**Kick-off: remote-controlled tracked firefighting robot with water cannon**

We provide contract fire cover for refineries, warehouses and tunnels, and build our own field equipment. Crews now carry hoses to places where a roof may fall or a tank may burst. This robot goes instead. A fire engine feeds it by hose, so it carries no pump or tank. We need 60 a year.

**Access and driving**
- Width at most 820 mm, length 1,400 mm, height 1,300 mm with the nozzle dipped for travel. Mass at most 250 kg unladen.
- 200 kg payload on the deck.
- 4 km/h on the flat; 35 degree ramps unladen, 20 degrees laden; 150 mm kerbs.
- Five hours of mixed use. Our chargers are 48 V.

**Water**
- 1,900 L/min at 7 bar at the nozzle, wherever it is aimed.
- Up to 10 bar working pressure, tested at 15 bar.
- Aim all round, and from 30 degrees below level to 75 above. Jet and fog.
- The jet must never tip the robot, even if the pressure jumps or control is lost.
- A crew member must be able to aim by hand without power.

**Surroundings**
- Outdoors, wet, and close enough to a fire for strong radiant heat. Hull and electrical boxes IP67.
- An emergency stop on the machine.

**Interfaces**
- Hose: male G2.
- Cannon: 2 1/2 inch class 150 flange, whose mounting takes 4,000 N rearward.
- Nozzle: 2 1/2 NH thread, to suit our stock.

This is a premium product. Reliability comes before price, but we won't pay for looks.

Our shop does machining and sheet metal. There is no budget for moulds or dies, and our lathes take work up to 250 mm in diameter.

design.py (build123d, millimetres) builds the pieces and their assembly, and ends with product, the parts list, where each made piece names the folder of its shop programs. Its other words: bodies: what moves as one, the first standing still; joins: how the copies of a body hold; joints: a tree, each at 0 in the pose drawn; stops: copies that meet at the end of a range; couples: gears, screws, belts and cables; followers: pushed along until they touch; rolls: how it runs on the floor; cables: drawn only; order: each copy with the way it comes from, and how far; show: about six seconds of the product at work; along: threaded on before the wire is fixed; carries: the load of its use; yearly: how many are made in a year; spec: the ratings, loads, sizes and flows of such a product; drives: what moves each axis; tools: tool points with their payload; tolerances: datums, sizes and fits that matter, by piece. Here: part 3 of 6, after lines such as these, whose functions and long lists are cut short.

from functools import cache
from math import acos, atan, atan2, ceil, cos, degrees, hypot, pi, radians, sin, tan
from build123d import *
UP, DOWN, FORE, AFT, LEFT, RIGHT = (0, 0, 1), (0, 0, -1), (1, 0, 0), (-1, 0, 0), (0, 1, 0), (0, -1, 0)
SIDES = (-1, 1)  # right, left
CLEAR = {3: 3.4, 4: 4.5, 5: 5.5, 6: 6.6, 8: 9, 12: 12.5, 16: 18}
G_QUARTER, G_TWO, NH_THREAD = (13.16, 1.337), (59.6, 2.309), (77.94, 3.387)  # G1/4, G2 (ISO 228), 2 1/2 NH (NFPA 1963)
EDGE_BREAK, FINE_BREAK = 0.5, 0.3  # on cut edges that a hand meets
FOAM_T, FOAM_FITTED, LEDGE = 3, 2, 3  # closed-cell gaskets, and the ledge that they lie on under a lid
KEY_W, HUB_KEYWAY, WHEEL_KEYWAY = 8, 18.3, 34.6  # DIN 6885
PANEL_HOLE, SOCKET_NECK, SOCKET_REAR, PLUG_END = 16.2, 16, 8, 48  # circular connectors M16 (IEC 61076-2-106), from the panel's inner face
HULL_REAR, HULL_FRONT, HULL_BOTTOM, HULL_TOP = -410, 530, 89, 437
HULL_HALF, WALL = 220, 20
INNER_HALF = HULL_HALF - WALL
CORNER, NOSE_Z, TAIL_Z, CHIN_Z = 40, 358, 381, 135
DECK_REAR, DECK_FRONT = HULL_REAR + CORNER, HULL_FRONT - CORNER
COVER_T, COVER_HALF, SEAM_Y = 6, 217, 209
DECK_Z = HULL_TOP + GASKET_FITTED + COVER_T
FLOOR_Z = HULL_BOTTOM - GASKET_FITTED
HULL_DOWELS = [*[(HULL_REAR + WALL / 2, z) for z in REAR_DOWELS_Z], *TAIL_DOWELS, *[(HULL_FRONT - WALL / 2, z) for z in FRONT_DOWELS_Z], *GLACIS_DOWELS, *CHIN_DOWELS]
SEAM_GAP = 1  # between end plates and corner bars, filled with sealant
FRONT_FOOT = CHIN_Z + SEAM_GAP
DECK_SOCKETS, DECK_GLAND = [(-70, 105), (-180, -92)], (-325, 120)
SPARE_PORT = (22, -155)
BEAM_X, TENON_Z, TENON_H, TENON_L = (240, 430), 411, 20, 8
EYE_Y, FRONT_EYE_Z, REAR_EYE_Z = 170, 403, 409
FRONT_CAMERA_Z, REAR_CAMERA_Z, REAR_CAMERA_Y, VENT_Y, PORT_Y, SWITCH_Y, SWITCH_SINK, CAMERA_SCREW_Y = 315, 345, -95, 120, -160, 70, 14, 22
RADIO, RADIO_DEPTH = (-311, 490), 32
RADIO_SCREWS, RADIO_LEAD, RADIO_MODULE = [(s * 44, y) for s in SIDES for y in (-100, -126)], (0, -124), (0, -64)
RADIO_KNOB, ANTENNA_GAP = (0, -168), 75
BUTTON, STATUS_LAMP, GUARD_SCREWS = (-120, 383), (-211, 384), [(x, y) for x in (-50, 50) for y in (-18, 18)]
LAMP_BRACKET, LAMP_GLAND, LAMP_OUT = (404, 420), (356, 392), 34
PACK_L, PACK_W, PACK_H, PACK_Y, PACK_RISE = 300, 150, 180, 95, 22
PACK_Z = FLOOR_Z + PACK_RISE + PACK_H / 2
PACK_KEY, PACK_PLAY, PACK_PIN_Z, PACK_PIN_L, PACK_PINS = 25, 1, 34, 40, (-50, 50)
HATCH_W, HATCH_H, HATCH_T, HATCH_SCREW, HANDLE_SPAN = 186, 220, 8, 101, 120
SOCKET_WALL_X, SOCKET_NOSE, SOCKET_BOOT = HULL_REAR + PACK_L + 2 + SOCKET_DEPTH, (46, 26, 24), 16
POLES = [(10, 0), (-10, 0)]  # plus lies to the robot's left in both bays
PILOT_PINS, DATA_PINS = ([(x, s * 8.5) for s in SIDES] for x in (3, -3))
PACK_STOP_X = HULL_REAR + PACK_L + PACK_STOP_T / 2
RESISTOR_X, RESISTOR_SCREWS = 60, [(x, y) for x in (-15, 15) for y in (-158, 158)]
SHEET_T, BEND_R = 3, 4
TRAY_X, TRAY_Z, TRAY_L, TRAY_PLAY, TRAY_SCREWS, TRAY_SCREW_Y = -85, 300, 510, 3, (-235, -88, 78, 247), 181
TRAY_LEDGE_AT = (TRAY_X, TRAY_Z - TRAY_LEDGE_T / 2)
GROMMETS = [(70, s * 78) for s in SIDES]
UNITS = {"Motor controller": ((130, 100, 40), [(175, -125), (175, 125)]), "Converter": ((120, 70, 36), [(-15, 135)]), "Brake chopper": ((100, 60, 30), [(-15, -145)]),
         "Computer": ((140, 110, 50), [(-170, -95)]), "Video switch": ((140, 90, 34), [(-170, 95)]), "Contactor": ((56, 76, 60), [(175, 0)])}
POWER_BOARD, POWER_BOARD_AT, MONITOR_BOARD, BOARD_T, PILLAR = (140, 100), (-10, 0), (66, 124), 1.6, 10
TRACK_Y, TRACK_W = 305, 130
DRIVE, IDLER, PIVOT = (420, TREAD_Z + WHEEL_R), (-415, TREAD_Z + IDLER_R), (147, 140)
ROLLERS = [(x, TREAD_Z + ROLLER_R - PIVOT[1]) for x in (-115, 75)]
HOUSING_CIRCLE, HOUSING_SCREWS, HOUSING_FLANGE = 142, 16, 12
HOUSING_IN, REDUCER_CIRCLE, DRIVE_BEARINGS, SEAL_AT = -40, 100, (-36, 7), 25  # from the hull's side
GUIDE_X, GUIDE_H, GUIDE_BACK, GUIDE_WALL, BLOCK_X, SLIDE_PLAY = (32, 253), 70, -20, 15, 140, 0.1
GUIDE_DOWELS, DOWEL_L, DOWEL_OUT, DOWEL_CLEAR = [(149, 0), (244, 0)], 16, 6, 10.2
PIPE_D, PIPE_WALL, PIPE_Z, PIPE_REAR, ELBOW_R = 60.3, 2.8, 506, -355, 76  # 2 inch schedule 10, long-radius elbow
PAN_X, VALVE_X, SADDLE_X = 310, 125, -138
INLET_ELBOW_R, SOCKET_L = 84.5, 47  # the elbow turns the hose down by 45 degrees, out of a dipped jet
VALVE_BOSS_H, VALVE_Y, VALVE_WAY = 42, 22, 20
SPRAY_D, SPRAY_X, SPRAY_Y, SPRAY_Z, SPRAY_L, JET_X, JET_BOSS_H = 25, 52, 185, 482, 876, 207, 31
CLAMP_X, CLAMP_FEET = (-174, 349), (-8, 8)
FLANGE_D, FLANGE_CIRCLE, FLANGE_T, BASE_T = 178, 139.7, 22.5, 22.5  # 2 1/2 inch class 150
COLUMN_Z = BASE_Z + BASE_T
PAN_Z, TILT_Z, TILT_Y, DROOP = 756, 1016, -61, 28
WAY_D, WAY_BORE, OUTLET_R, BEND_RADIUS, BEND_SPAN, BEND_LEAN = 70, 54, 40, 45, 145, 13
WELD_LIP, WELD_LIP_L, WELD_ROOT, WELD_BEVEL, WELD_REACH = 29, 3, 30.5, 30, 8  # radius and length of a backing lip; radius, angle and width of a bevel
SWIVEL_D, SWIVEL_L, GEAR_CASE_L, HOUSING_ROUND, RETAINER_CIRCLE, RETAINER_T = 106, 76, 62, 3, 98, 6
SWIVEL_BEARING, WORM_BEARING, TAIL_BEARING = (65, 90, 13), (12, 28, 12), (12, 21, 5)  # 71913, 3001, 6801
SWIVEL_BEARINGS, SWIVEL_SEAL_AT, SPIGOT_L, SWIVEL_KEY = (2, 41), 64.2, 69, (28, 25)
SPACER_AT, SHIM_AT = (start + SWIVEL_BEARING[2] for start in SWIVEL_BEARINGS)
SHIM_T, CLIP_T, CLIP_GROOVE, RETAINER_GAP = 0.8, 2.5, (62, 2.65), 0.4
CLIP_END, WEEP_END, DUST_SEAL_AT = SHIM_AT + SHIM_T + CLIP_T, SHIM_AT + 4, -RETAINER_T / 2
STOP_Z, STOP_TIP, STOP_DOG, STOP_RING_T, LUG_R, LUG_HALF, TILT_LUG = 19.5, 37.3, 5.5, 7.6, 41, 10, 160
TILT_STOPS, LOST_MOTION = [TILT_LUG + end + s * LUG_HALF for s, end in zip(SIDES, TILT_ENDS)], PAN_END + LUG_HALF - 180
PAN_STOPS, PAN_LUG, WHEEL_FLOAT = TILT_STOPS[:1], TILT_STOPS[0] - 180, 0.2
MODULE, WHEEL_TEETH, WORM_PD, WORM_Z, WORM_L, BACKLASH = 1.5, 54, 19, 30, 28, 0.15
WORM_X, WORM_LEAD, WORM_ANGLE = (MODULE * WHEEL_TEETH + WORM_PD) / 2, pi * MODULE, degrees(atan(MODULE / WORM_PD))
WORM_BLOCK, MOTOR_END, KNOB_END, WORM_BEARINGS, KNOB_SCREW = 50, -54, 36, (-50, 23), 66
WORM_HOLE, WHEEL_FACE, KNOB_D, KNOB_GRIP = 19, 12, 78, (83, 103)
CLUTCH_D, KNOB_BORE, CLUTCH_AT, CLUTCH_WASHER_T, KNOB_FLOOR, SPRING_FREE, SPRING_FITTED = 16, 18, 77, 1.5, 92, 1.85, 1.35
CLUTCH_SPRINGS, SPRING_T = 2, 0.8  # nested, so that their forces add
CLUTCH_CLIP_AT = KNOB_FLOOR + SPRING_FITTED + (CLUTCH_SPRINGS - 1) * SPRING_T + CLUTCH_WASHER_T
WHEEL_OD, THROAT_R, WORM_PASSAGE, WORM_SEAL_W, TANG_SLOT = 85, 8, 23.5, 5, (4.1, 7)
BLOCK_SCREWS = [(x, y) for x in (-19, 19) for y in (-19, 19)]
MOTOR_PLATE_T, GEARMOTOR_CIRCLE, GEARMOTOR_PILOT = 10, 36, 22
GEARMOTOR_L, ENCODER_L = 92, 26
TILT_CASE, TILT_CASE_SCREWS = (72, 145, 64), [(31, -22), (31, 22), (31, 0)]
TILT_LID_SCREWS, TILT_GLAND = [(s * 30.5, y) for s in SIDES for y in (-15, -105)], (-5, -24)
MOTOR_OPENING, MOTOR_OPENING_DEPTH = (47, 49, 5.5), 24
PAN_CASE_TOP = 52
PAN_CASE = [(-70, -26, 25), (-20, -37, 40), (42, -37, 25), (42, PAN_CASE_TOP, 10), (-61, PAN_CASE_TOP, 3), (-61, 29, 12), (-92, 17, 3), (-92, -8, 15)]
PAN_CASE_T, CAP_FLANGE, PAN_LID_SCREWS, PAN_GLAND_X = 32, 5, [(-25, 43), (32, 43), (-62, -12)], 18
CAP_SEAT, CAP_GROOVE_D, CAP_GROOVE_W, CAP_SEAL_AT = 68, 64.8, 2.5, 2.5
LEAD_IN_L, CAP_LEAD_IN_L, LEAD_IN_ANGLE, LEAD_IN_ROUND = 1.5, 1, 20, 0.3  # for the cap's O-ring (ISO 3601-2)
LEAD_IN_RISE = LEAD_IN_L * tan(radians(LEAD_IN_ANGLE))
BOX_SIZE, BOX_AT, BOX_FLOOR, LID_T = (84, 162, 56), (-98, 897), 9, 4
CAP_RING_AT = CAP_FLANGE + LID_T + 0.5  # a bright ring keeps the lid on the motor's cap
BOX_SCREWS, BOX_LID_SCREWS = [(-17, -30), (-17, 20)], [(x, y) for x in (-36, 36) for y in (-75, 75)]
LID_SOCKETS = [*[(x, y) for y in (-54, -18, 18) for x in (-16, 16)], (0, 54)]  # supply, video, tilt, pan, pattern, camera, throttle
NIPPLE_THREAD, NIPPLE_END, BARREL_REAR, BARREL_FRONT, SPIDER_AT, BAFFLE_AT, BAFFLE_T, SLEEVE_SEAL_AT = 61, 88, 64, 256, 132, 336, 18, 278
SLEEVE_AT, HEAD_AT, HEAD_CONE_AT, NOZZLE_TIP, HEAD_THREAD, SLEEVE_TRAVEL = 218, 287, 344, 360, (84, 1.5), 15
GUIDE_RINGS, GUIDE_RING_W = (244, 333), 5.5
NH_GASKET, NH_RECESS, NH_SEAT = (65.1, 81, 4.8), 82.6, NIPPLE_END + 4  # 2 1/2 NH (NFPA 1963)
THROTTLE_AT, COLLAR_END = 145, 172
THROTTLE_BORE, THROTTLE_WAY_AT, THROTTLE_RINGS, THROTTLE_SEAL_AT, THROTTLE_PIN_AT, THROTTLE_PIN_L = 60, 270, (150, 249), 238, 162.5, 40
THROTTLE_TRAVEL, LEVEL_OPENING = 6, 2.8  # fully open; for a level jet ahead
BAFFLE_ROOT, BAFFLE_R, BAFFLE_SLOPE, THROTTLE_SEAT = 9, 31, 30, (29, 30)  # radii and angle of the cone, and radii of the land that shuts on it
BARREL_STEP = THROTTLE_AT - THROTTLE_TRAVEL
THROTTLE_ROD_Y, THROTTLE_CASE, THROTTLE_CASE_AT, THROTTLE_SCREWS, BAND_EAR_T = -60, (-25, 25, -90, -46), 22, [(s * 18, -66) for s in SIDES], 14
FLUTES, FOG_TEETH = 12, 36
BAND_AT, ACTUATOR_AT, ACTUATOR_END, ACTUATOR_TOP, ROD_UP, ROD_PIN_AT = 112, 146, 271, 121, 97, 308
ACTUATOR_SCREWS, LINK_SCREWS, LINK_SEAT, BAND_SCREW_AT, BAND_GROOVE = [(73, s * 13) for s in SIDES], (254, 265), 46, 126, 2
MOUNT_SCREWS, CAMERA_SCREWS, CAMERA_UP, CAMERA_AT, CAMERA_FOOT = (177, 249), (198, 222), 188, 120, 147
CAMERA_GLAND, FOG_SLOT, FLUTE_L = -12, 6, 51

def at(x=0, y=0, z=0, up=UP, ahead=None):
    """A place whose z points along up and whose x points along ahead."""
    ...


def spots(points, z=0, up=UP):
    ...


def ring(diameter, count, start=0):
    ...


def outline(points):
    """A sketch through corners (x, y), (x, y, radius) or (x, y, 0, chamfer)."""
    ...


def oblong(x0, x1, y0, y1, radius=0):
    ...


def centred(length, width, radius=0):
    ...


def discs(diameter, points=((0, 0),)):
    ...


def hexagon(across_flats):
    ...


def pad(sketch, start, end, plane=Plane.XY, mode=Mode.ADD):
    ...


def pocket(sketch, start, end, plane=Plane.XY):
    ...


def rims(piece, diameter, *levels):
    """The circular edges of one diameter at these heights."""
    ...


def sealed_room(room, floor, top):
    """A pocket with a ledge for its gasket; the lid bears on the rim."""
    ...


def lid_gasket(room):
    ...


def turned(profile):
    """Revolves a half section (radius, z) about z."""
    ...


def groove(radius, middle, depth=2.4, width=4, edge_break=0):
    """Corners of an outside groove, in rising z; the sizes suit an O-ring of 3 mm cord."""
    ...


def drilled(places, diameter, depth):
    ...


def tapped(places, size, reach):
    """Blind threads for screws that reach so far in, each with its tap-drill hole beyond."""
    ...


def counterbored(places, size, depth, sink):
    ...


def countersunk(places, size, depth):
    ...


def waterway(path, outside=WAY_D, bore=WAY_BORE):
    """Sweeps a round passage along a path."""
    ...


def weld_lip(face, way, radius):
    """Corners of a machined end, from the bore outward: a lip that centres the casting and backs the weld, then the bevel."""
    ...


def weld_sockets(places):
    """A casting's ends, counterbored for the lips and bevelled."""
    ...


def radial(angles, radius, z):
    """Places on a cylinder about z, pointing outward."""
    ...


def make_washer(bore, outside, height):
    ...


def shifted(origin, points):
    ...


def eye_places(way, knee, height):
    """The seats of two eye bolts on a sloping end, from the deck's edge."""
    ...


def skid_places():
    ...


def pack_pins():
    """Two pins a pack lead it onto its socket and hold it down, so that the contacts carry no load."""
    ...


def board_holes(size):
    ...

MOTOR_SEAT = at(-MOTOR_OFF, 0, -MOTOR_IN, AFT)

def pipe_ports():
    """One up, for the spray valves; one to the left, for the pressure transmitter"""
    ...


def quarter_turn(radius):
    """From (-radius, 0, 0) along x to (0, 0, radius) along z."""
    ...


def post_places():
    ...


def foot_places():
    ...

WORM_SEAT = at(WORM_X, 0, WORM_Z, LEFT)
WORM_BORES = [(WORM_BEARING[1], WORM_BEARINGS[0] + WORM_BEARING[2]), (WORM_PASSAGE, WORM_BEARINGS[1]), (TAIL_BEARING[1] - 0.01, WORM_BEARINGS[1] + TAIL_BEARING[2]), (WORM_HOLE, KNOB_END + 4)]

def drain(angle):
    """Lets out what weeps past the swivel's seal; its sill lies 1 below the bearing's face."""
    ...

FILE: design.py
@cache
def gear_housing():
    """What both housings share. z from its mouth; the worm lies along y, with its motor toward -y."""
    seat = SWIVEL_BEARING[1] / 2
    with BuildPart() as housing:
        with BuildSketch() as plan:
            Circle(SWIVEL_D / 2)
            add(oblong(WORM_X - WORM_BLOCK / 2, WORM_X + WORM_BLOCK / 2, MOTOR_END, KNOB_END))
            add(oblong(0, WORM_X, MOTOR_END, 0) & outline([(0, 0), (0, -SWIVEL_D / 2), (WORM_X - WORM_BLOCK / 2, MOTOR_END), (WORM_X, MOTOR_END), (WORM_X, 0)]))
            fillet(plan.vertices().sort_by_distance((39, KNOB_END, 0))[0], 10)
            fillet(plan.vertices().group_by(Axis.X)[-1], HOUSING_ROUND + 1)
        extrude(amount=GEAR_CASE_L)
        fillet(housing.edges().group_by(Axis.Z)[-1], HOUSING_ROUND)
        chamfer(housing.edges().group_by(Axis.Z)[0], EDGE_BREAK)
        turned([*weld_lip(SWIVEL_L, 1, 38), (38, GEAR_CASE_L), (WAY_BORE / 2, GEAR_CASE_L)])
        for radius, mouth, floor, lead_in in ((seat, 0, SHIM_AT, 0.8), (41, 0, WEEP_END, 1), (32.5, WEEP_END, SPIGOT_L + 1, 1)):
            with Locations(at(0, 0, mouth, DOWN)):
                CounterSinkHole(radius, radius + lead_in, floor - mouth, 90)
        drain(255)
        tapped(spots(ring(RETAINER_CIRCLE, 6), 0, DOWN), 4, 10)
        worm = Plane(WORM_SEAT)
        for diameter, end in WORM_BORES:
            pocket(discs(diameter), MOTOR_END, end, worm)
        tapped([WORM_SEAT * place for place in spots(BLOCK_SCREWS, MOTOR_END, DOWN)], 4, 6)
        drilled([at(WORM_X + WORM_BLOCK / 2, 0, WORM_Z, FORE)], 6, 15)
    return housing.part


def make_pan_housing():
    with BuildPart() as housing:
        add(gear_housing())
        drilled(radial(PAN_STOPS, SWIVEL_D / 2, STOP_Z), 8, 10)
        drain(100)
    return housing.part


def make_tilt_housing():
    with BuildPart() as housing:
        mirror(gear_housing(), Plane.XZ)
        drilled(radial(TILT_STOPS, SWIVEL_D / 2, STOP_Z), 8, 10)
    return housing.part


def make_bearing_spacer():
    """Between the outer rings of the two angular-contact bearings, which stand back to back; notched for the worm and the stop screws."""
    inner, outer, end = WHEEL_OD / 2 + 0.3, SWIVEL_BEARING[1] / 2 - 0.05, SWIVEL_BEARINGS[1]
    with BuildPart() as spacer:
        turned([(inner, SPACER_AT), (outer, SPACER_AT, 0, 0.3), (outer, end, 0, 0.3), (inner, end)])
        pocket(oblong(0, 50, -24, 24), WORM_Z - 10.5, end)
        for angle in PAN_STOPS + TILT_STOPS:
            pocket(Rot(0, 0, angle) * oblong(0, 50, -4.25, 4.25), SPACER_AT, STOP_Z + 4.5)
    return spacer.part


def make_stop_ring():
    """Its lug meets the stop screws. On the tilt, the key lies in its narrow keyway; on the pan, in the wide one, whose lost motion gives a whole turn.
    Both keyways lie away from the lug. The motor's 46 N m press the key's flank with 100 MPa."""
    keyway, past_dog = oblong(0, 40, -KEY_W / 2 - 0.05, KEY_W / 2 + 0.05) & discs(2 * WHEEL_KEYWAY + 0.6), STOP_DOG / 2 + 0.02
    with BuildPart() as stop:
        pad(discs(2 * LUG_R) & Rot(0, 0, LUG_HALF) * oblong(30, 50, -20, -past_dog) & Rot(0, 0, -LUG_HALF) * oblong(30, 50, past_dog, 20), 1, STOP_RING_T)
        pad(discs(74), 0, STOP_RING_T)
        pocket(discs(SWIVEL_BEARING[0] + 0.3), 0, STOP_RING_T)
        for angle in (-TILT_LUG, *[k * LOST_MOTION / 2 - PAN_LUG for k in range(-2, 3)]):
            pocket(Rot(0, 0, angle) * keyway, 0, STOP_RING_T)
    return stop.part


def make_grease_nipple():
    with BuildPart() as nipple:
        turned([(0, -5), (3, -5), (3, 3), (2, 5), (3.2, 7.5, 1.5), (2, 10), (0, 10)])
        pad(hexagon(7), 0, 3)
    return nipple.part


def make_swivel_shim():
    """Under the circlip. It is ground 0.02 thicker than the gap measured on its own spindle, and so preloads the pair of bearings."""
    return make_washer(SWIVEL_BEARING[0] + 0.3, 73, SHIM_T)


def make_retainer():
    """Its flange stands clear of the housing, so that its pilot clamps the outer rings. An O-ring in its bore keeps spray from the bearings."""
    pilot, bore = SWIVEL_BEARING[1] / 2 - 0.04, WAY_D / 2 + 0.3
    with BuildPart() as retainer:
        turned([(bore, -RETAINER_T), (SWIVEL_D / 2, -RETAINER_T, 0, 0.3), (SWIVEL_D / 2, -RETAINER_GAP), (pilot, -RETAINER_GAP), (pilot, SWIVEL_BEARINGS[0], 0, 0.4), (42, SWIVEL_BEARINGS[0]),
                (42, 0), (bore, 0), *groove(bore, DUST_SEAL_AT, -1.4, 2.5)[::-1]])
        pocket(discs(CLEAR[4], ring(RETAINER_CIRCLE, 6)), -RETAINER_T, 0)
    return retainer.part


def throat_shift(z):
    """How far the wheel's teeth rise round the worm, at a distance from its middle plane."""
    return hypot(WORM_PD / 2, z) - WORM_PD / 2


def tooth_gap(z):
    """A section through one gap between involute teeth of 20 degrees; in the middle plane it is centred on x."""
    pitch, slope = MODULE * WHEEL_TEETH / 2, radians(20)
    root, rim, twist = pitch - 1.25 * MODULE + throat_shift(z), WHEEL_OD / 2 + 0.2, z * tan(radians(WORM_ANGLE)) / pitch

    def flank(hand, radius):
        pressure = acos(pitch * cos(slope) / radius)
        half = (pi * MODULE / 2 + BACKLASH - 2 * throat_shift(z) * tan(slope)) / (2 * pitch) - tan(slope) + slope + tan(pressure) - pressure
        return radius * cos(twist + hand * half), radius * sin(twist + hand * half), z

    flanks = [Edge.make_three_point_arc(*[flank(hand, radius) for radius in (root, (root + rim) / 2, rim)]) for hand in SIDES]
    return Wire(flanks + [Edge.make_line(flank(-1, radius), flank(1, radius)) for radius in (root, rim)])


def worm_wheel_blank():
    """z from the worm's axis."""
    start, end, half = SPACER_AT + STOP_RING_T + WHEEL_FLOAT - WORM_Z, SWIVEL_BEARINGS[1] - WORM_Z, WHEEL_FACE / 2
    with BuildPart() as blank:
        turned([(32.52, start, 0, 0.5), (37, start), (37, -half), (WHEEL_OD / 2, -half), (WHEEL_OD / 2, half), (37, half), (37, end), (32.52, end)])
    return blank.part


def make_worm_wheel():
    """Throated: its teeth wrap the worm and bear along a line, with about 240 MPa at the rated 38 N m."""
    gap = Solid.make_loft([tooth_gap(k * (WHEEL_FACE + 1) / 4) for k in range(-2, 3)])
    with BuildPart() as wheel:
        add(worm_wheel_blank())
        Torus(WORM_X, THROAT_R, mode=Mode.SUBTRACT)
        with PolarLocations(0, WHEEL_TEETH):
            add(gap, mode=Mode.SUBTRACT)
        pocket(oblong(0, WHEEL_KEYWAY, -KEY_W / 2, KEY_W / 2), -WORM_Z, WORM_Z)
    return wheel.part


WORM_JOURNALS = [(12.008, -60, WORM_BEARINGS[0] + WORM_BEARING[2]), (11.99, WORM_BEARINGS[1] - 0.5, KNOB_END + 1)]  # k6; g6, where the tail bearing floats and the seal runs


def worm_blank(stock=0):
    """stock: what is left on the journals for grinding. The groove takes a circlip (DIN 471)."""
    tip, ((fixed, start, shoulder), (free, neck, end)) = WORM_PD / 2 + MODULE, [(d / 2 + stock, *ends) for d, *ends in WORM_JOURNALS]
    with BuildPart() as blank:
        turned([(0, start), (fixed, start, 0, 0.5 + stock), *groove(fixed, WORM_BEARINGS[0] - 0.45, fixed - 5.75, 1.3), (fixed, shoulder), (7.4, shoulder), (7.4, -WORM_L / 2), (tip, -WORM_L / 2),
                (tip, WORM_L / 2), (7.4, WORM_L / 2), (7.4, neck), (free, neck), (free, end - 0.3), (5.98, end), (5.98, KNOB_SCREW + 8, 0, 0.5), (0, KNOB_SCREW + 8)])
    return blank.part


def make_worm():
    """One start, right-handed; at z = 0 its thread stands toward -x."""
    root, tip, first = WORM_PD / 2 - 1.25 * MODULE, WORM_PD / 2 + MODULE + 0.3, -4 * WORM_LEAD
    gap = [(r, first + hand * (WORM_LEAD / 4 + (r - WORM_PD / 2) * tan(radians(20)))) for r, hand in ((root, -1), (tip, -1), (tip, 1), (root, 1))]
    turn = Solid.sweep((Plane.XZ * outline(gap)).face(), Wire([Edge.make_helix(WORM_LEAD, WORM_LEAD, WORM_PD / 2, (0, 0, first))]), is_frenet=True)
    with BuildPart() as worm:
        add(worm_blank())
        for i in range(8):
            add(Pos(0, 0, i * WORM_LEAD) * turn, mode=Mode.SUBTRACT)
        pocket(centred(14, TANG_SLOT[0]), -60, TANG_SLOT[1] - 60)  # slot for the gearmotor's tang
        pocket(oblong(-5, 5, 5, 7), KNOB_SCREW - 6, KNOB_SCREW + 8)  # flat for the knob's screw
    return worm.part


def make_worm_seal():
    outer, lip = WORM_HOLE / 2, TAIL_BEARING[0] / 2
    with BuildPart() as seal:
        turned([(outer, 0), (outer, WORM_SEAL_W), (lip, WORM_SEAL_W), (lip, 4.4), (lip + 0.6, 3), (lip, 1.5), (lip, 0.7), (7.4, 0.7), (7.4, 3.8), (8.3, 3.8), (8.3, 0)])
    return seal.part


def make_knob_hub():
    """On the worm's free end; z as for the worm. Its groove takes a circlip (DIN 471)."""
    spigot, end = CLUTCH_D / 2 - 0.03, CLUTCH_CLIP_AT + 3.5
    with BuildPart() as hub:
        turned([(6, KNOB_END + 1, 0, 0.5), (11, KNOB_END + 1, 0, 0.5), (11, KNOB_END + 6), (9, KNOB_END + 6), (9, 60), (17, 60, 0, 1), (17, CLUTCH_AT, 0, 0.5), (spigot, CLUTCH_AT),
                *groove(spigot, CLUTCH_CLIP_AT + 0.35, spigot - 7.6, 1.3), (spigot, end, 0, 0.8), (0, end), (0, KNOB_SCREW + 9), (6, KNOB_SCREW + 9)])
        drilled([at(0, 17, KNOB_SCREW, LEFT)], 6, 13)
    return hub.part


def make_override_knob():
    """Two disc springs press it between two bronze washers on its hub, so that it slips at about 2 N m: a hand loads wheel and stops no more than the motor does."""
    foot = CLUTCH_AT + CLUTCH_WASHER_T
    with BuildPart() as knob:
        turned([(KNOB_BORE / 2, foot), (20.5, foot, 0, 3.5), (20.5, KNOB_GRIP[0]), (KNOB_D / 2, KNOB_GRIP[0]), (KNOB_D / 2, KNOB_GRIP[1]),
                (26, KNOB_GRIP[1], 0, 1), (26, KNOB_FLOOR), (KNOB_BORE / 2, KNOB_FLOOR, 0, 0.5)])
        pocket(discs(20, ring(90, 8, 22.5)), *KNOB_GRIP)
        chamfer(knob.faces().sort_by(Axis.Z)[-1].outer_wire().edges(), 2)
        pocket(discs(3, [(0, -24)]), KNOB_GRIP[0], KNOB_FLOOR)  # drains the recess
    return knob.part


def make_clutch_spring():
    """DIN 2093 C 31.5, free; as fitted each presses with 535 N."""
    with BuildPart() as spring:
        turned([(15.75, 0), (15.75, SPRING_T), (8.15, SPRING_FREE), (8.15, SPRING_FREE - SPRING_T)])
    return spring.part


def make_gearmotor():
    with BuildPart() as motor:
        turned([(0, -GEARMOTOR_L), (21, -GEARMOTOR_L, 0, 1), (21, -41), (20, -40), (21, -39), (21, 0, 0, 0.5), (10.98, 0), (10.98, 2), (5.05, 2), (5.05, -20), (0, -20)])
        drilled(spots(ring(GEARMOTOR_CIRCLE, 4)), 3, 8)
    return motor.part


def make_axis_encoder():
    """On the gearmotor's tail. It counts turns without power, so the angle is known after a stop or a turn of the knob."""
    with BuildPart() as encoder:
        turned([(0, -ENCODER_L), (18, -ENCODER_L, 0, 2), (18, 0), (0, 0)])
    return encoder.part


def make_gearmotor_shaft():
    with BuildPart() as shaft:
        pad(discs(10), -19.9, 10.5)
        for s in SIDES:
            pocket(Pos(0, s * 5) * centred(12, 6), 3.5, 10.5)
    return shaft.part


def gearmotor_seat():
    """z from the worm block's end: a pilot that holds the worm's bearing, and holes for the gearmotor and the block."""
    pilot, height = WORM_BEARING[1] / 2 - 0.03, WORM_BEARINGS[0] - MOTOR_END - 0.05
    turned([(0, 0), (pilot, 0), (pilot, height, 0, 0.5), (0, height)])
    pocket(discs(GEARMOTOR_PILOT), -MOTOR_PLATE_T, 4)
    countersunk(spots(ring(GEARMOTOR_CIRCLE, 4)), 3, MOTOR_PLATE_T)
    pocket(discs(CLEAR[4], BLOCK_SCREWS), -MOTOR_PLATE_T, 0)


def make_tilt_motor_plate():
    with BuildPart() as plate:
        pad(oblong(-TILT_CASE[0] / 2, TILT_CASE[0] / 2, -32, 35, 3), -MOTOR_PLATE_T, 0)
        gearmotor_seat()
        pocket(discs(CLEAR[4], TILT_CASE_SCREWS), -MOTOR_PLATE_T, 0)
    return plate.part


def tilt_case_outline():
    width, length, _ = TILT_CASE
    return outline([(-width / 2, 0), (-width / 2, -length, 35), (width / 2, -length, 35), (width / 2, 0)])


def tilt_case_room(wider=0):
    half = [(24 + wider, -136 - wider, 23 + wider), (24 + wider, -12 + wider, 10 + wider)]
    return outline(half + [(-x, y, radius) for x, y, radius in half[::-1]])


def make_tilt_case_gasket():
    return lid_gasket(tilt_case_room)

def make_tilt_motor_case():
    """y up from its top, z from the motor's axis toward the lid."""
    half = TILT_CASE[2] / 2
    with BuildPart() as case:
        pad(tilt_case_outline(), -half, half)
        sealed_room(tilt_case_room, -25, half)
        pocket(centred(*MOTOR_OPENING), 0, MOTOR_OPENING_DEPTH, Plane.XZ)
        pocket(oblong(26.6, 50, -116, 20, 9.5), -half, 9)  # room for the riser
        tapped(spots(TILT_LID_SCREWS, half), 4, 7)
        tapped([at(-x, 0, y, LEFT) for x, y in TILT_CASE_SCREWS], 4, 6)
        tapped([at(BOX_AT[0] - x + WORM_X, BOX_AT[1] + y - (TILT_Z + MOTOR_END - MOTOR_PLATE_T), -half, DOWN) for x, y in BOX_SCREWS], 5, 7)
    return case.part


def make_tilt_case_lid():
    with BuildPart() as lid:
        pad(tilt_case_outline(), 0, LID_T)
        pocket(discs(CLEAR[4], TILT_LID_SCREWS), 0, LID_T)
        pocket(discs(16, [TILT_GLAND]), 0, LID_T)
    return lid.part


def pan_case_outline():
    return outline([(x, -y, radius) for x, y, radius in PAN_CASE])


def make_pan_motor_case():
    """z from the worm block's end, y down."""
    with BuildPart() as case:
        pad(pan_case_outline(), -PAN_CASE_T, 0)
        pocket(discs(62), -PAN_CASE_T, -MOTOR_PLATE_T)
        pocket(discs(CAP_SEAT), -PAN_CASE_T, CAP_FLANGE - PAN_CASE_T)
        with Locations(at(z=-PAN_CASE_T)):
            Cone(CAP_SEAT / 2 + LEAD_IN_RISE, CAP_SEAT / 2, LEAD_IN_L, align=(Align.CENTER, Align.CENTER, Align.MIN), mode=Mode.SUBTRACT)
        gearmotor_seat()
        chamfer(rims(case, GEARMOTOR_PILOT, -MOTOR_PLATE_T), EDGE_BREAK)
        tapped(spots([(x, -y) for x, y in PAN_LID_SCREWS], -PAN_CASE_T, DOWN), 4, 7)
        drilled([at(PAN_GLAND_X, -PAN_CASE_TOP, -18, RIGHT)], 16, 11)
        drilled([at(PAN_GLAND_X, -PAN_CASE_TOP, -18, RIGHT)], 14.5, 38)
    return case.part


def make_pan_case_lid():
    with BuildPart() as lid:
        pad(pan_case_outline(), 0, LID_T)
        pocket(discs(62.5), 0, LID_T)
        pocket(discs(CLEAR[4], [(x, -y) for x, y in PAN_LID_SCREWS]), 0, LID_T)
    return lid.part


def make_pan_motor_cap():
    """A greased O-ring goes over a rounded lead-in into the groove of its flange, which the lid clamps. The leads have 6 beside the motor and 9 behind its encoder."""
    depth = MOTOR_PLATE_T + GEARMOTOR_L + ENCODER_L + 9 - PAN_CASE_T + CAP_FLANGE
    flange = CAP_SEAT / 2 - 0.1
    nose = flange - CAP_LEAD_IN_L * tan(radians(LEAD_IN_ANGLE))
    with BuildPart() as cap:
        turned([(27, 0, 0, 1), (nose, 0, LEAD_IN_ROUND), (flange, CAP_LEAD_IN_L, LEAD_IN_ROUND), *groove(flange, CAP_SEAL_AT, flange - CAP_GROOVE_D / 2, CAP_GROOVE_W), (flange, CAP_FLANGE),
                (31, CAP_FLANGE), *groove(31, CAP_RING_AT + 1, 1.5, 2.15), (31, depth + 8, 24), (0, depth + 8), (0, depth), (27, depth, 0, 6)])
    return cap.part


def control_room(wider=0):
    return centred(BOX_SIZE[0] - 10 + 2 * wider, BOX_SIZE[1] - 22 + 2 * wider, 8 + wider)


def make_control_gasket():
    return lid_gasket(control_room)


def make_control_box():
    """x across, y up, open toward z."""
    width, height, depth = BOX_SIZE
    with BuildPart() as box:
        pad(centred(width, height, 3), 0, depth)
        sealed_room(control_room, BOX_FLOOR, depth)
        tapped(spots(BOX_LID_SCREWS, depth), 4, 6)
        drilled(spots(BOX_SCREWS, BOX_FLOOR), CLEAR[5], BOX_FLOOR)
        tapped(spots(board_holes(MONITOR_BOARD), BOX_FLOOR), 3, 5)
    return box.part


def make_control_lid():
    with BuildPart() as lid:
        pad(centred(*BOX_SIZE[:2], 3), 0, LID_T)
        pocket(discs(CLEAR[4], BOX_LID_SCREWS), 0, LID_T)
        pocket(discs(PANEL_HOLE, LID_SOCKETS), 0, LID_T)
    return lid.part


# The waterway is cast as a riser and a return bend, each with a flat parting, and welded to the housings
KNEE_X, KNEE_Y, KNEE_Z = BEND_SPAN * sin(radians(BEND_LEAN)), TILT_Y - SWIVEL_L, TILT_Z - BEND_SPAN * cos(radians(BEND_LEAN))
RISER_R, RISER_RUN, RISER_YAW = KNEE_Z - PAN_Z - SWIVEL_L, hypot(KNEE_X, KNEE_Y), degrees(atan2(KNEE_X, -KNEE_Y))


def riser_path(upper):
    """Up from the pan housing and out along x; upper lengthens its far end."""
    with BuildLine(Plane.XZ) as path:
        JernArc((0, 0), (0, 1), RISER_R, -90)
        Line((RISER_R, RISER_R), (RISER_RUN + upper, RISER_R))
    return Wire(path.line.edges())


RISER_ENDS = [at(up=DOWN), at(RISER_RUN, 0, RISER_R, tuple(Vector(FORE).rotate(Axis.Z, -RISER_YAW)), UP)]
RETURN_ENDS, OUTLET_ENDS = spots([(0, 0), (BEND_SPAN, 0)], 0, DOWN), [at(-OUTLET_R, up=AFT), at(z=OUTLET_R)]


def make_riser():
    with BuildPart() as riser:
        waterway(riser_path(upper=12))
        split(bisect_by=Plane(RISER_ENDS[1]), keep=Keep.BOTTOM)
        weld_sockets(RISER_ENDS)
    return riser.part


def make_backing_ring():
    """It centres the two castings on each other, and backs their weld."""
    return make_washer(WAY_BORE, 2 * WELD_LIP - 0.1, 2 * WELD_LIP_L - 0.2)


def return_path():
    """Out along z from the tilt housing, across along x, and back."""
    with BuildLine(Plane.XZ) as path:
        JernArc((0, 0), (0, 1), BEND_RADIUS, -90)
        Line((BEND_RADIUS, BEND_RADIUS), (BEND_SPAN - BEND_RADIUS, BEND_RADIUS))
        JernArc((BEND_SPAN - BEND_RADIUS, BEND_RADIUS), (1, 0), BEND_RADIUS, -90)
    return Wire(path.line.edges())


def make_return_bend():
    with BuildPart() as bend:
        waterway(return_path())
        sweep(oblong(-WAY_D / 2 - 0.6, 1 - WAY_D / 2, -0.8, 0.8), return_path())  # the mould's seam
        weld_sockets(RETURN_ENDS)
    return bend.part


def make_outlet_elbow():
    with BuildPart() as elbow:
        waterway(quarter_turn(OUTLET_R))
        weld_sockets(OUTLET_ENDS)
    return elbow.part


def make_cable_tie():
    """One loop round the neck, the other round the cables."""
    with BuildPart() as tie:
        pad(outline([(39.3, -39.3, 39.2), (39.3, 39.3, 39.2), (-10.3, 39.3, 38), (-67.3, 9.8, 7), (-67.3, -9.8, 7), (-10.3, -39.3, 38)]), 0, 4.8)
        pocket(outline([(38, -38, 37.9), (38, 38, 37.9), (-10, 38, 37), (-66, 9, 5.5), (-66, -9, 5.5), (-10, -38, 37)]), 0, 4.8)
        pad(discs(78.4) - discs(76.2), 0, 4.8)
        pad(oblong(-72, -66.5, -3, 3), -0.6, 5.4)
        pad(oblong(-96, -72, -0.6, 0.6), 0, 4.8)
    return tie.part


# ---------------------------------------------------------------- nozzle: z along the jet from the tilt axis, x toward the camera


def make_outlet_nipple():
    thread = NH_THREAD[0] / 2
    with BuildPart() as nipple:
        turned([*weld_lip(OUTLET_R, -1, WAY_D / 2), (35, NIPPLE_THREAD), (thread, NIPPLE_THREAD, 0, 2), (thread, NIPPLE_END, 0, 2.3), (WAY_BORE / 2, NIPPLE_END)])
    return nipple.part


def sliding_land(radius, rings, seal):
    """Corners of the grooves for two guide rings and the O-ring between them."""
    rear, front = (groove(radius, middle, 1.3, GUIDE_RING_W + 0.1) for middle in rings)
    return [*rear, *groove(radius, seal, 2.3), *front]


def make_barrel():
    """The band's screw stands in its groove, and the throttle slides on its spigot."""
    thread, spigot, recess = NH_THREAD[0] / 2, THROTTLE_BORE / 2 - 0.2, NH_RECESS / 2
    with BuildPart() as barrel:
        turned([(thread, BARREL_REAR), (44.5, BARREL_REAR, 0, 1.5), (44.5, 97, 0, 1.5), (37.98, 97), *groove(37.98, BAND_SCREW_AT, BAND_GROOVE, 8.2), (37.98, BARREL_STEP, 0, 0.5),
                (spigot, BARREL_STEP), *sliding_land(spigot, THROTTLE_RINGS, THROTTLE_SEAL_AT), (spigot, BARREL_FRONT, 0, 1), (25, BARREL_FRONT, 0, 2), (25, SPIDER_AT), (28, SPIDER_AT),
                (28, SPIDER_AT - 22), (28.5, SPIDER_AT - 24), (28.5, NH_SEAT), (recess, NH_SEAT), (recess, NIPPLE_END - 2), (thread, NIPPLE_END - 2)])
    return barrel.part


def baffle_cone(radius):
    return (radius - BAFFLE_ROOT) * tan(radians(BAFFLE_SLOPE))


def make_throttle():
    """A slide valve, drawn shut: its land lies on the baffle's cone. Seat and seal are nearly of one size, and what is left of the water's push closes it."""
    (inner, heel), (outer, end) = [(radius, BAFFLE_AT + baffle_cone(radius)) for radius in THROTTLE_SEAT]
    bore, way = THROTTLE_BORE / 2, WAY_BORE / 2
    with BuildPart() as throttle:
        turned([(bore, THROTTLE_AT, 0, 1.5), (34.97, THROTTLE_AT, 0, 0.5), (34.97, COLLAR_END), (38, COLLAR_END, 0, 0.5), (38, SLEEVE_AT - 1, 0, 0.5), (34.8, SLEEVE_AT - 1),
                *sliding_land(34.8, GUIDE_RINGS, SLEEVE_SEAL_AT), (34.8, end, 0, 1), (outer, end), (inner, heel), (way, heel - inner + way), (way, THROTTLE_WAY_AT), (bore, THROTTLE_WAY_AT - 6)])
        drilled([at(0, -35, THROTTLE_PIN_AT, RIGHT)], 6.2, 3.5)
    return throttle.part


def make_throttle_collar():
    """One pin passes its ear and the rod's eye, and stands in the throttle's neck."""
    with BuildPart() as collar:
        with BuildSketch(Plane.XY.offset(THROTTLE_AT)) as plan:
            Circle(39.2)
            add(oblong(-11, 11, THROTTLE_ROD_Y - 12, 0, 4))
            fillet([v for v in plan.vertices() if abs(hypot(v.X, v.Y) - 39.2) < 0.01], 6.5)
        extrude(amount=COLLAR_END - THROTTLE_AT)
        pocket(discs(160) - discs(78), THROTTLE_AT, 2 * THROTTLE_PIN_AT - COLLAR_END)  # this end draws back into the band
        pocket(discs(70), THROTTLE_AT, COLLAR_END)
        pocket(discs(13, [(0, THROTTLE_ROD_Y)]), THROTTLE_AT, COLLAR_END)
        drilled([at(0, THROTTLE_ROD_Y - 12, THROTTLE_PIN_AT, RIGHT)], 6, THROTTLE_PIN_L)
    return collar.part


def make_throttle_actuator():
    with BuildPart() as actuator:
        pad(oblong(*THROTTLE_CASE, 8), THROTTLE_CASE_AT, BAND_AT)
        chamfer(actuator.edges().group_by(Axis.Z)[0], 2)
        drilled([at(0, THROTTLE_ROD_Y, BAND_AT)], 12.1, 30 + THROTTLE_TRAVEL + 2)
        drilled(spots(THROTTLE_SCREWS, BAND_AT), 5, 13)
    return actuator.part


def make_throttle_rod():
    with BuildPart() as rod:
        turned([(0, BAND_AT - 30), (6, BAND_AT - 30), (6, THROTTLE_PIN_AT + 8, 0, 1), (0, THROTTLE_PIN_AT + 8)])
        drilled([at(0, -6, THROTTLE_PIN_AT, RIGHT)], 6.05, 12)
    return rod.part


def make_spider():
    with BuildPart() as spider:
        with BuildSketch() as star:
            Circle(9)
            with PolarLocations(15, 3):
                Rectangle(30, 6)
            fillet([v for v in star.vertices() if hypot(v.X, v.Y) < 10], 6.5)
            Circle(28.04, mode=Mode.INTERSECT)
        extrude(amount=-20)
        drilled([at()], CLEAR[8], 20)
    return spider.part


def make_stem():
    length = BAFFLE_AT - SPIDER_AT
    with BuildPart() as stem:
        turned([(0, 0), (7.5, 0, 0, 0.5), (7.5, length + 4, 0, 0.5), (0, length + 4)])
        tapped([at(up=DOWN), at(z=length + 4)], 8, 11)
    return stem.part


def make_baffle():
    """Its gap to the open throttle passes 1,900 L/min at 7 bar, as a fog of 120 degrees; pushed forward, the head's bore gathers this into a jet."""
    with BuildPart() as baffle:
        turned([(4.5, 4), (7.55, 4), (7.55, 0), (BAFFLE_ROOT, 0), (BAFFLE_R, baffle_cone(BAFFLE_R)), (BAFFLE_R, BAFFLE_T, 0, 1), (4.5, BAFFLE_T)])
    return baffle.part


def make_sleeve():
    """It rides on two PTFE rings 89 apart, clear of the throttle: the rod's push would lock it only at over four times their friction."""
    thread, end = HEAD_THREAD[0] / 2, GUIDE_RINGS[1] + 5
    with BuildPart() as sleeve:
        turned([(35, SLEEVE_AT, 0, 1.5), (45.5, SLEEVE_AT, 0, 1), (45.5, 238), (48, 238, 0, 1), (48, HEAD_AT), (40.8, HEAD_AT), (40.8, HEAD_AT + 3), (thread, HEAD_AT + 3),
                (thread, HEAD_AT + 17, 0, 1.1), (39, HEAD_AT + 17), (39, end, 0, 0.5), (35, end, 0, 0.5)])
        pocket(oblong(LINK_SEAT, 50, -20, 20), 246, HEAD_AT)
        tapped([at(LINK_SEAT, 0, z, FORE) for z in LINK_SCREWS], 4, 5.8)
    return sleeve.part


def make_nozzle_head():
    thread, rim = HEAD_THREAD[0] / 2, NOZZLE_TIP - 18
    with BuildPart() as head:
        turned([(thread, HEAD_AT), (59, HEAD_AT, 0, 5), (59, rim), (61, rim + 2), (61, NOZZLE_TIP), (51, NOZZLE_TIP), (51, NOZZLE_TIP - FOG_SLOT - 1), (35.3, HEAD_CONE_AT),
                (35.3, GUIDE_RINGS[1] + 5.2), (39.1, GUIDE_RINGS[1] + 5.2), (39.1, HEAD_AT + 20), (42.3, HEAD_AT + 20), (42.3, HEAD_AT + 16), (thread, HEAD_AT + 16)])
        pocket(discs(22, ring(129, FLUTES, 15)), HEAD_AT, HEAD_AT + FLUTE_L)
        with BuildSketch(Plane.XY.offset(NOZZLE_TIP)):
            with PolarLocations(54, FOG_TEETH):
                Rectangle(20, FOG_SLOT)
        extrude(amount=-FOG_SLOT, mode=Mode.SUBTRACT)
    return head.part


def make_actuator_band():
    with BuildPart() as band:
        with BuildSketch(Plane.XY.offset(BAND_AT)) as collar:
            Circle(43)
            add(oblong(-55, 0, -11, 11, 4))
            add(oblong(0, 80, -20, 20, 4))
            fillet([v for v in collar.vertices() if abs(hypot(v.X, v.Y) - 43) < 0.01], 6.5)
        extrude(amount=ACTUATOR_AT - BAND_AT)
        with BuildSketch(Plane.XY.offset(BAND_AT)) as ear:  # for the throttle's actuator
            Circle(43)
            add(oblong(*THROTTLE_CASE[:2], THROTTLE_ROD_Y - 14, 0, 6))
            fillet([v for v in ear.vertices() if v.Y < -1 and abs(hypot(v.X, v.Y) - 43) < 0.01], 6.5)
        extrude(amount=BAND_EAR_T)
        pocket(discs(13, [(0, THROTTLE_ROD_Y)]) + discs(CLEAR[5], THROTTLE_SCREWS), BAND_AT, BAND_AT + BAND_EAR_T)
        pocket(oblong(45, 80, -21, 21), BAND_AT, ACTUATOR_AT - 14)
        pocket(discs(76), BAND_AT, ACTUATOR_AT)
        pocket(discs(79), BARREL_STEP - 1, ACTUATOR_AT)  # the collar draws back into it
        pocket(discs(7, ring(89, 3, -60)[:2]), ACTUATOR_AT - 16, ACTUATOR_AT)
        drilled(spots(ACTUATOR_SCREWS, ACTUATOR_AT), CLEAR[5], 14)
        drilled([at(-55, 0, BAND_SCREW_AT, AFT)], 8, 19)
    return band.part


def make_actuator():
    with BuildPart() as actuator:
        pad(oblong(65, ACTUATOR_TOP, -22, 22, 9), ACTUATOR_AT, ACTUATOR_END)
        for seam in (ACTUATOR_AT + 12, ACTUATOR_END - 15):  # of its two end caps
            pocket(oblong(60, 125, -25, 25) - oblong(65.7, ACTUATOR_TOP - 0.7, -21.3, 21.3, 8.3), seam, seam + 1)
        pad(discs(24, [(ROD_UP - 1, 0)]), ACTUATOR_AT - 26, ACTUATOR_AT)
        pad(discs(30, [(ROD_UP - 1, 0)]), ACTUATOR_AT - 22, ACTUATOR_AT - 12)
        drilled([at(ROD_UP, 0, ACTUATOR_END)], 24.1, 60)
        drilled(spots(ACTUATOR_SCREWS, ACTUATOR_AT, DOWN), 5, 13)
        drilled([at(ACTUATOR_TOP, 0, z, FORE) for z in MOUNT_SCREWS], 5, 10)
    return actuator.part


def make_actuator_rod():
    with BuildPart() as rod:
        turned([(0, ACTUATOR_END - 60), (12, ACTUATOR_END - 60), (12, ROD_PIN_AT - 15), (10.5, ROD_PIN_AT - 14), (10.5, ROD_PIN_AT - 10), (13, ROD_PIN_AT - 10, 0, 1), (13, ROD_PIN_AT + 10, 0, 2), (0, ROD_PIN_AT + 10)])
        drilled([at(13, 0, ROD_PIN_AT, FORE)], 6, 26)
    return rod.part


def make_sleeve_link():
    shape = [(LINK_SEAT, 248), (60, 248), (60, 274, 3.5), (74, 274, 3), (74, 318), (65, 318), (65, 285, 3.5), (LINK_SEAT, 285)]
    with BuildPart() as link:
        pad(outline(shape), -8, 8, Plane.XZ)
        counterbored([at(60, 0, z, FORE) for z in LINK_SCREWS], 4, 14, 3.8)
        drilled([at(74, 0, ROD_PIN_AT, FORE)], 6, 9)
    return link.part


SHOE_SCREW = at(ACTUATOR_TOP + 12, -14, sum(CAMERA_SCREWS) / 2, RIGHT)


def make_camera_mount():
    with BuildPart() as mount:
        pad(oblong(-16, 16, 170, 256, 4), ACTUATOR_TOP, ACTUATOR_TOP + 8, Plane.YZ)
        pad(oblong(-14, 14, 183, 243, 4), ACTUATOR_TOP + 8, ACTUATOR_TOP + 16, Plane.YZ)
        pocket(oblong(-7, 7, 183, 243), ACTUATOR_TOP + 8, ACTUATOR_TOP + 16, Plane.YZ)
        for z in range(195, 240, 10):  # cross slots
            pocket(oblong(-15, 15, z - 1.75, z + 1.75), ACTUATOR_TOP + 14, ACTUATOR_TOP + 16, Plane.YZ)
        for s in SIDES:  # a groove along each side
            pocket(Pos(ACTUATOR_TOP + 4, s * 16) * centred(3.2, 2), 170, 256)
        drilled([at(ACTUATOR_TOP + 8, 0, z, FORE) for z in MOUNT_SCREWS], CLEAR[5], 8)
        drilled([SHOE_SCREW], CLEAR[4], 7)
    return mount.part


def make_camera_shoe():
    with BuildPart() as shoe:
        pad(oblong(-6.96, 6.96, 187, 233, 4), ACTUATOR_TOP + 8, CAMERA_FOOT, Plane.YZ)
        pad(oblong(-11, 11, 187, 233, 4), ACTUATOR_TOP + 16.2, CAMERA_FOOT, Plane.YZ)
        counterbored([at(ACTUATOR_TOP + 8, 0, z, AFT) for z in CAMERA_SCREWS], 5, CAMERA_FOOT - ACTUATOR_TOP, 6)
        drilled([SHOE_SCREW], 4, 28)
    return shoe.part


def make_nozzle_camera():
    """Along z from its rear face."""
    foot = CAMERA_FOOT - CAMERA_UP
    with BuildPart() as camera:
        turned([(0, 0), (40, 0, 4), (40, 146), (39, 147), (40, 148), (40, 163, 6), (33, 163), (31, 156), (0, 156)])
        drilled([at(CAMERA_GLAND, up=DOWN)], 16, 12)
        pad(oblong(foot, -30, -11, 11), 67, 113)
        drilled([at(foot, 0, z - CAMERA_AT, AFT) for z in CAMERA_SCREWS], 5, 9)
    return camera.part


def make_camera_window():
    with BuildPart() as window:
        pad(discs(62), 156, 158)
    return window.part


# ---------------------------------------------------------------- where the copies stand; of a pair, the right one comes first


def both(place, out, points=((0, 0),), way=1):
    """Places of the side view on both sides, z pointing outward (or inward)."""
    return [at(x, s * out, z, (0, s * way, 0)) for s in SIDES for x, z in shifted(place, points)]


def on(frames, *places):
    return [frame * place for frame in frames for place in places]


def along(frames, *heights):
    return on(frames, *[at(z=z) for z in heights])


JET, SIGHT = (cos(radians(DROOP)), 0, -sin(radians(DROOP))), (sin(radians(DROOP)), 0, cos(radians(DROOP)))
FRONT_WALL, REAR_WALL = [at(HULL_FRONT, 0, 0, FORE, LEFT)], [at(HULL_REAR, 0, 0, AFT, RIGHT)]
CAMERAS = on(FRONT_WALL, at(0, FRONT_CAMERA_Z)) + on(REAR_WALL, at(-REAR_CAMERA_Y, REAR_CAMERA_Z))
SHIELD_AT, GUARD_AT = both(RADIO, HULL_HALF)[:1], both(BUTTON, HULL_HALF)[:1]
LAMPS = [at(LAMP_BRACKET[0], s * (HULL_HALF + LAMP_OUT), LAMP_BRACKET[1]) for s in SIDES]
MAIN_SWITCH = on(REAR_WALL, at(-SWITCH_Y, REAR_CAMERA_Z, -SWITCH_SINK))
HATCHES = [at(HULL_REAR - FOAM_FITTED, s * PACK_Y, PACK_Z, AFT, RIGHT) for s in SIDES]
SKIDS, SOCKET_WALL = on([at(z=FLOOR_Z)], *skid_places()), [at(SOCKET_WALL_X, 0, FLOOR_Z, ahead=LEFT)]
SOCKETS = [at(SOCKET_WALL_X, s * PACK_Y, PACK_Z, AFT, RIGHT) for s in SIDES]
PACK_STOP, TRAY = [at(PACK_STOP_X, 0, FLOOR_Z)], [at(TRAY_X, 0, TRAY_Z)]
TRAY_PILLARS = on(TRAY, *spots(shifted(POWER_BOARD_AT, board_holes(POWER_BOARD)), SHEET_T))
HOUSINGS, HUBS, ARMS, PIVOTS = both(DRIVE, HULL_HALF), both(DRIVE, TRACK_Y), both(IDLER, TRACK_Y), both(PIVOT, TRACK_Y)
REDUCERS, REDUCER_SCREWS = along(HOUSINGS, HOUSING_IN), on(HOUSINGS, *spots(ring(REDUCER_CIRCLE, 4, 45), HOUSING_FLANGE))
MOTORS, ROLLER_AXLES = on(REDUCERS, MOTOR_SEAT), both(PIVOT, TRACK_Y, ROLLERS)
IDLER_ENDS, ROLLER_ENDS = on(ARMS, at(), at(up=DOWN)), on(ROLLER_AXLES, at(), at(up=DOWN))
AXLE_ENDS, ADJUSTERS = IDLER_ENDS + ROLLER_ENDS, on(ARMS, at(GUIDE_X[1] - GUIDE_WALL, up=FORE))
SPRAY_RAILS = [at(SPRAY_X, s * SPRAY_Y, SPRAY_Z, ahead=(-s, 0, 0)) for s in SIDES]
CLAMPS = [at(x, s * SPRAY_Y, SPRAY_Z, FORE, LEFT) for s in SIDES for x in CLAMP_X]
INLET_END = along([at(PIPE_REAR - INLET_ELBOW_R * sin(pi / 4), 0, PIPE_Z - INLET_ELBOW_R * (1 - cos(pi / 4)), (1, 0, 1))], -SOCKET_L)
SADDLE, VALVE, MAST = [at(SADDLE_X, 0, PIPE_Z)], [at(VALVE_X, 0, PIPE_Z + VALVE_BOSS_H)], [at(PAN_X)]
FEET, POSTS, FLANGE_BOLTS = on(MAST, *foot_places()), on(MAST, *post_places()), on(MAST, *spots(ring(FLANGE_CIRCLE, 4, 45)))
LATCHES = [at(PAN_X, 0, COLUMN_Z, ahead=way) for way in (FORE, AFT)]
PAN, TILT = [at(PAN_X, 0, PAN_Z)], [at(PAN_X, TILT_Y, TILT_Z, RIGHT, AFT)]
PAN_WORM, TILT_WORM = on(PAN, WORM_SEAT), on(TILT, at(WORM_X, 0, WORM_Z, RIGHT))
SWIVELS, WORMS = PAN + TILT, PAN_WORM + TILT_WORM
STOP_SCREWS = on(PAN, *radial(PAN_STOPS, STOP_TIP, STOP_Z)) + on(TILT, *radial(TILT_STOPS, STOP_TIP, STOP_Z))
PAN_DRIVE, TILT_DRIVE = along(PAN_WORM, MOTOR_END), along(TILT_WORM, MOTOR_END)
TILT_COVER = [at(PAN_X - WORM_X, TILT_Y - WORM_Z, TILT_Z + MOTOR_END - MOTOR_PLATE_T, RIGHT)]
BOX = [at(PAN_X + BOX_AT[0], TILT_Y - WORM_Z + TILT_CASE[2] / 2, BOX_AT[1], LEFT, AFT)]
BOX_PILLARS, LID_CONNECTORS = on(BOX, *spots(board_holes(MONITOR_BOARD), BOX_FLOOR)), on(BOX, *spots(LID_SOCKETS, BOX_SIZE[2]))
NOZZLE = [at(PAN_X, 0, TILT_Z, JET, SIGHT)]
SIGHT_CAMERA = on(NOZZLE, at(CAMERA_UP, 0, CAMERA_AT))
UNDER_DECK = DECK_Z - COVER_T
DECK_CONNECTORS, PIPE_PORTS = spots(DECK_SOCKETS, UNDER_DECK), on([at(PIPE_REAR, 0, PIPE_Z)], *pipe_ports())

PLACES = {
    "Right side": both((0, 0), HULL_HALF)[:1],
    "Left side": both((0, 0), HULL_HALF)[1:],
    "Front plate": on(FRONT_WALL, at(0, FRONT_FOOT)),
    "Rear plate": on(REAR_WALL, at(0, HULL_BOTTOM)),
    "Glacis": [at(DECK_FRONT, 0, HULL_TOP)],
    "Tail bar": [at(DECK_REAR, 0, HULL_TOP)],
    "Chin bar": [at(DECK_FRONT, 0, HULL_BOTTOM)],
    "Hull dowel": both((0, 0), INNER_HALF + DOWEL_OUT - DOWEL_L, HULL_DOWELS),
    "Seam sealant": on(FRONT_WALL, at(0, CHIN_Z), at(0, NOSE_Z - SEAM_GAP)) + on(REAR_WALL, at(0, TAIL_Z - SEAM_GAP)),
    "Crossmember": [at(x, 0, TENON_Z, FORE, LEFT) for x in BEAM_X],
    "Floor": [at(z=FLOOR_Z)],
    "Floor gasket": [at(z=FLOOR_Z)],
    "Deck": [at(z=DECK_Z)],
    "Deck gasket": [at(z=HULL_TOP)],
    "Eye bolt": on([at(DECK_FRONT, 0, HULL_TOP)], *eye_places(1, NOSE_Z, FRONT_EYE_Z)) + on([at(DECK_REAR, 0, HULL_TOP)], *eye_places(-1, TAIL_Z, REAR_EYE_Z)),
    "Radio housing": SHIELD_AT,
    "Radio": on(SHIELD_AT, at(*RADIO_MODULE, 6)),
    "Radio gasket": along(SHIELD_AT, RADIO_DEPTH - FOAM_FITTED),
    "Radio lid": along(SHIELD_AT, RADIO_DEPTH),
    "Radio knob": on(SHIELD_AT, at(*RADIO_KNOB, RADIO_DEPTH + LID_T)),
    "Antenna": on(SHIELD_AT, *[at(s * ANTENNA_GAP / 2, 0, 18, LEFT) for s in SIDES]),
    "Button guard": GUARD_AT,
    "Stop switch": along(GUARD_AT, 6),
    "Stop button": along(GUARD_AT, 6),
    "Main switch": MAIN_SWITCH,
    "Main switch knob": MAIN_SWITCH,
    "Switch nut": along(GUARD_AT, -6) + along(MAIN_SWITCH, -12),
    "Status lamp": both(STATUS_LAMP, HULL_HALF - 4)[:1],
    "Lamp bracket": [at(LAMP_BRACKET[0], s * HULL_HALF, LAMP_BRACKET[1], DOWN, (s, 0, 0)) for s in SIDES],
    "Lamp": LAMPS,
    "Lamp lens": LAMPS,
    "Driving camera": CAMERAS,
    "Vent": on(REAR_WALL, at(-VENT_Y, REAR_CAMERA_Z)),
    "Service port": on(REAR_WALL, at(-PORT_Y, REAR_CAMERA_Z)),
    "Lamp gland": [at(LAMP_GLAND[0], s * HULL_HALF, LAMP_GLAND[1], (0, s, 0), UP) for s in SIDES],
    "Deck gland": spots([DECK_GLAND], DECK_Z),
    "Blanking plug": spots([SPARE_PORT], DECK_Z),
    "Deck socket": DECK_CONNECTORS,
    "Deck socket nut": along(DECK_CONNECTORS, COVER_T),
    "Deck connector": DECK_CONNECTORS,
    "Hatch": HATCHES,
    "Hatch gasket": along(HATCHES, -FOAM_T),
    "Handle": along(HATCHES, HATCH_T),
    "Hand screw": on(HATCHES, *[at(0, s * HATCH_SCREW, HATCH_T) for s in SIDES]),
    "Battery": [at(HULL_REAR, s * PACK_Y, PACK_Z, FORE, LEFT) for s in SIDES],
    "Battery skid": SKIDS,
    "Pack stop": PACK_STOP,
    "Pack pin": along(on(PACK_STOP, *pack_pins()), -PACK_PIN_L),
    "Socket wall": SOCKET_WALL,
    "Battery socket": SOCKETS,
    "Socket contact": on(SOCKETS, *spots(POLES)),
    "Signal contact": on(SOCKETS, *spots(PILOT_PINS + DATA_PINS)),
    "Brake resistor": [at(RESISTOR_X, 0, FLOOR_Z)],
    "Tray ledge": both(TRAY_LEDGE_AT, INNER_HALF, way=-1),
    "Tray": TRAY,
    "Grommet": on(TRAY, *spots(GROMMETS)),
    **{name: on(TRAY, *spots(places, SHEET_T)) for name, (_, places) in UNITS.items()},
    "Power board": on(TRAY, at(*POWER_BOARD_AT, SHEET_T + PILLAR)),
    "Pillar": TRAY_PILLARS,
    "Track": [at(0, s * TRACK_Y) for s in SIDES],
    "Bearing housing": HOUSINGS,
    "Housing O-ring": along(HOUSINGS, -10),
    "Sealing washer": REDUCER_SCREWS,
    "Shaft seal": along(HOUSINGS, SEAL_AT),
    "Drive bearing inner": along(HOUSINGS, *DRIVE_BEARINGS),
    "Drive bearing outer": along(HOUSINGS, *DRIVE_BEARINGS),
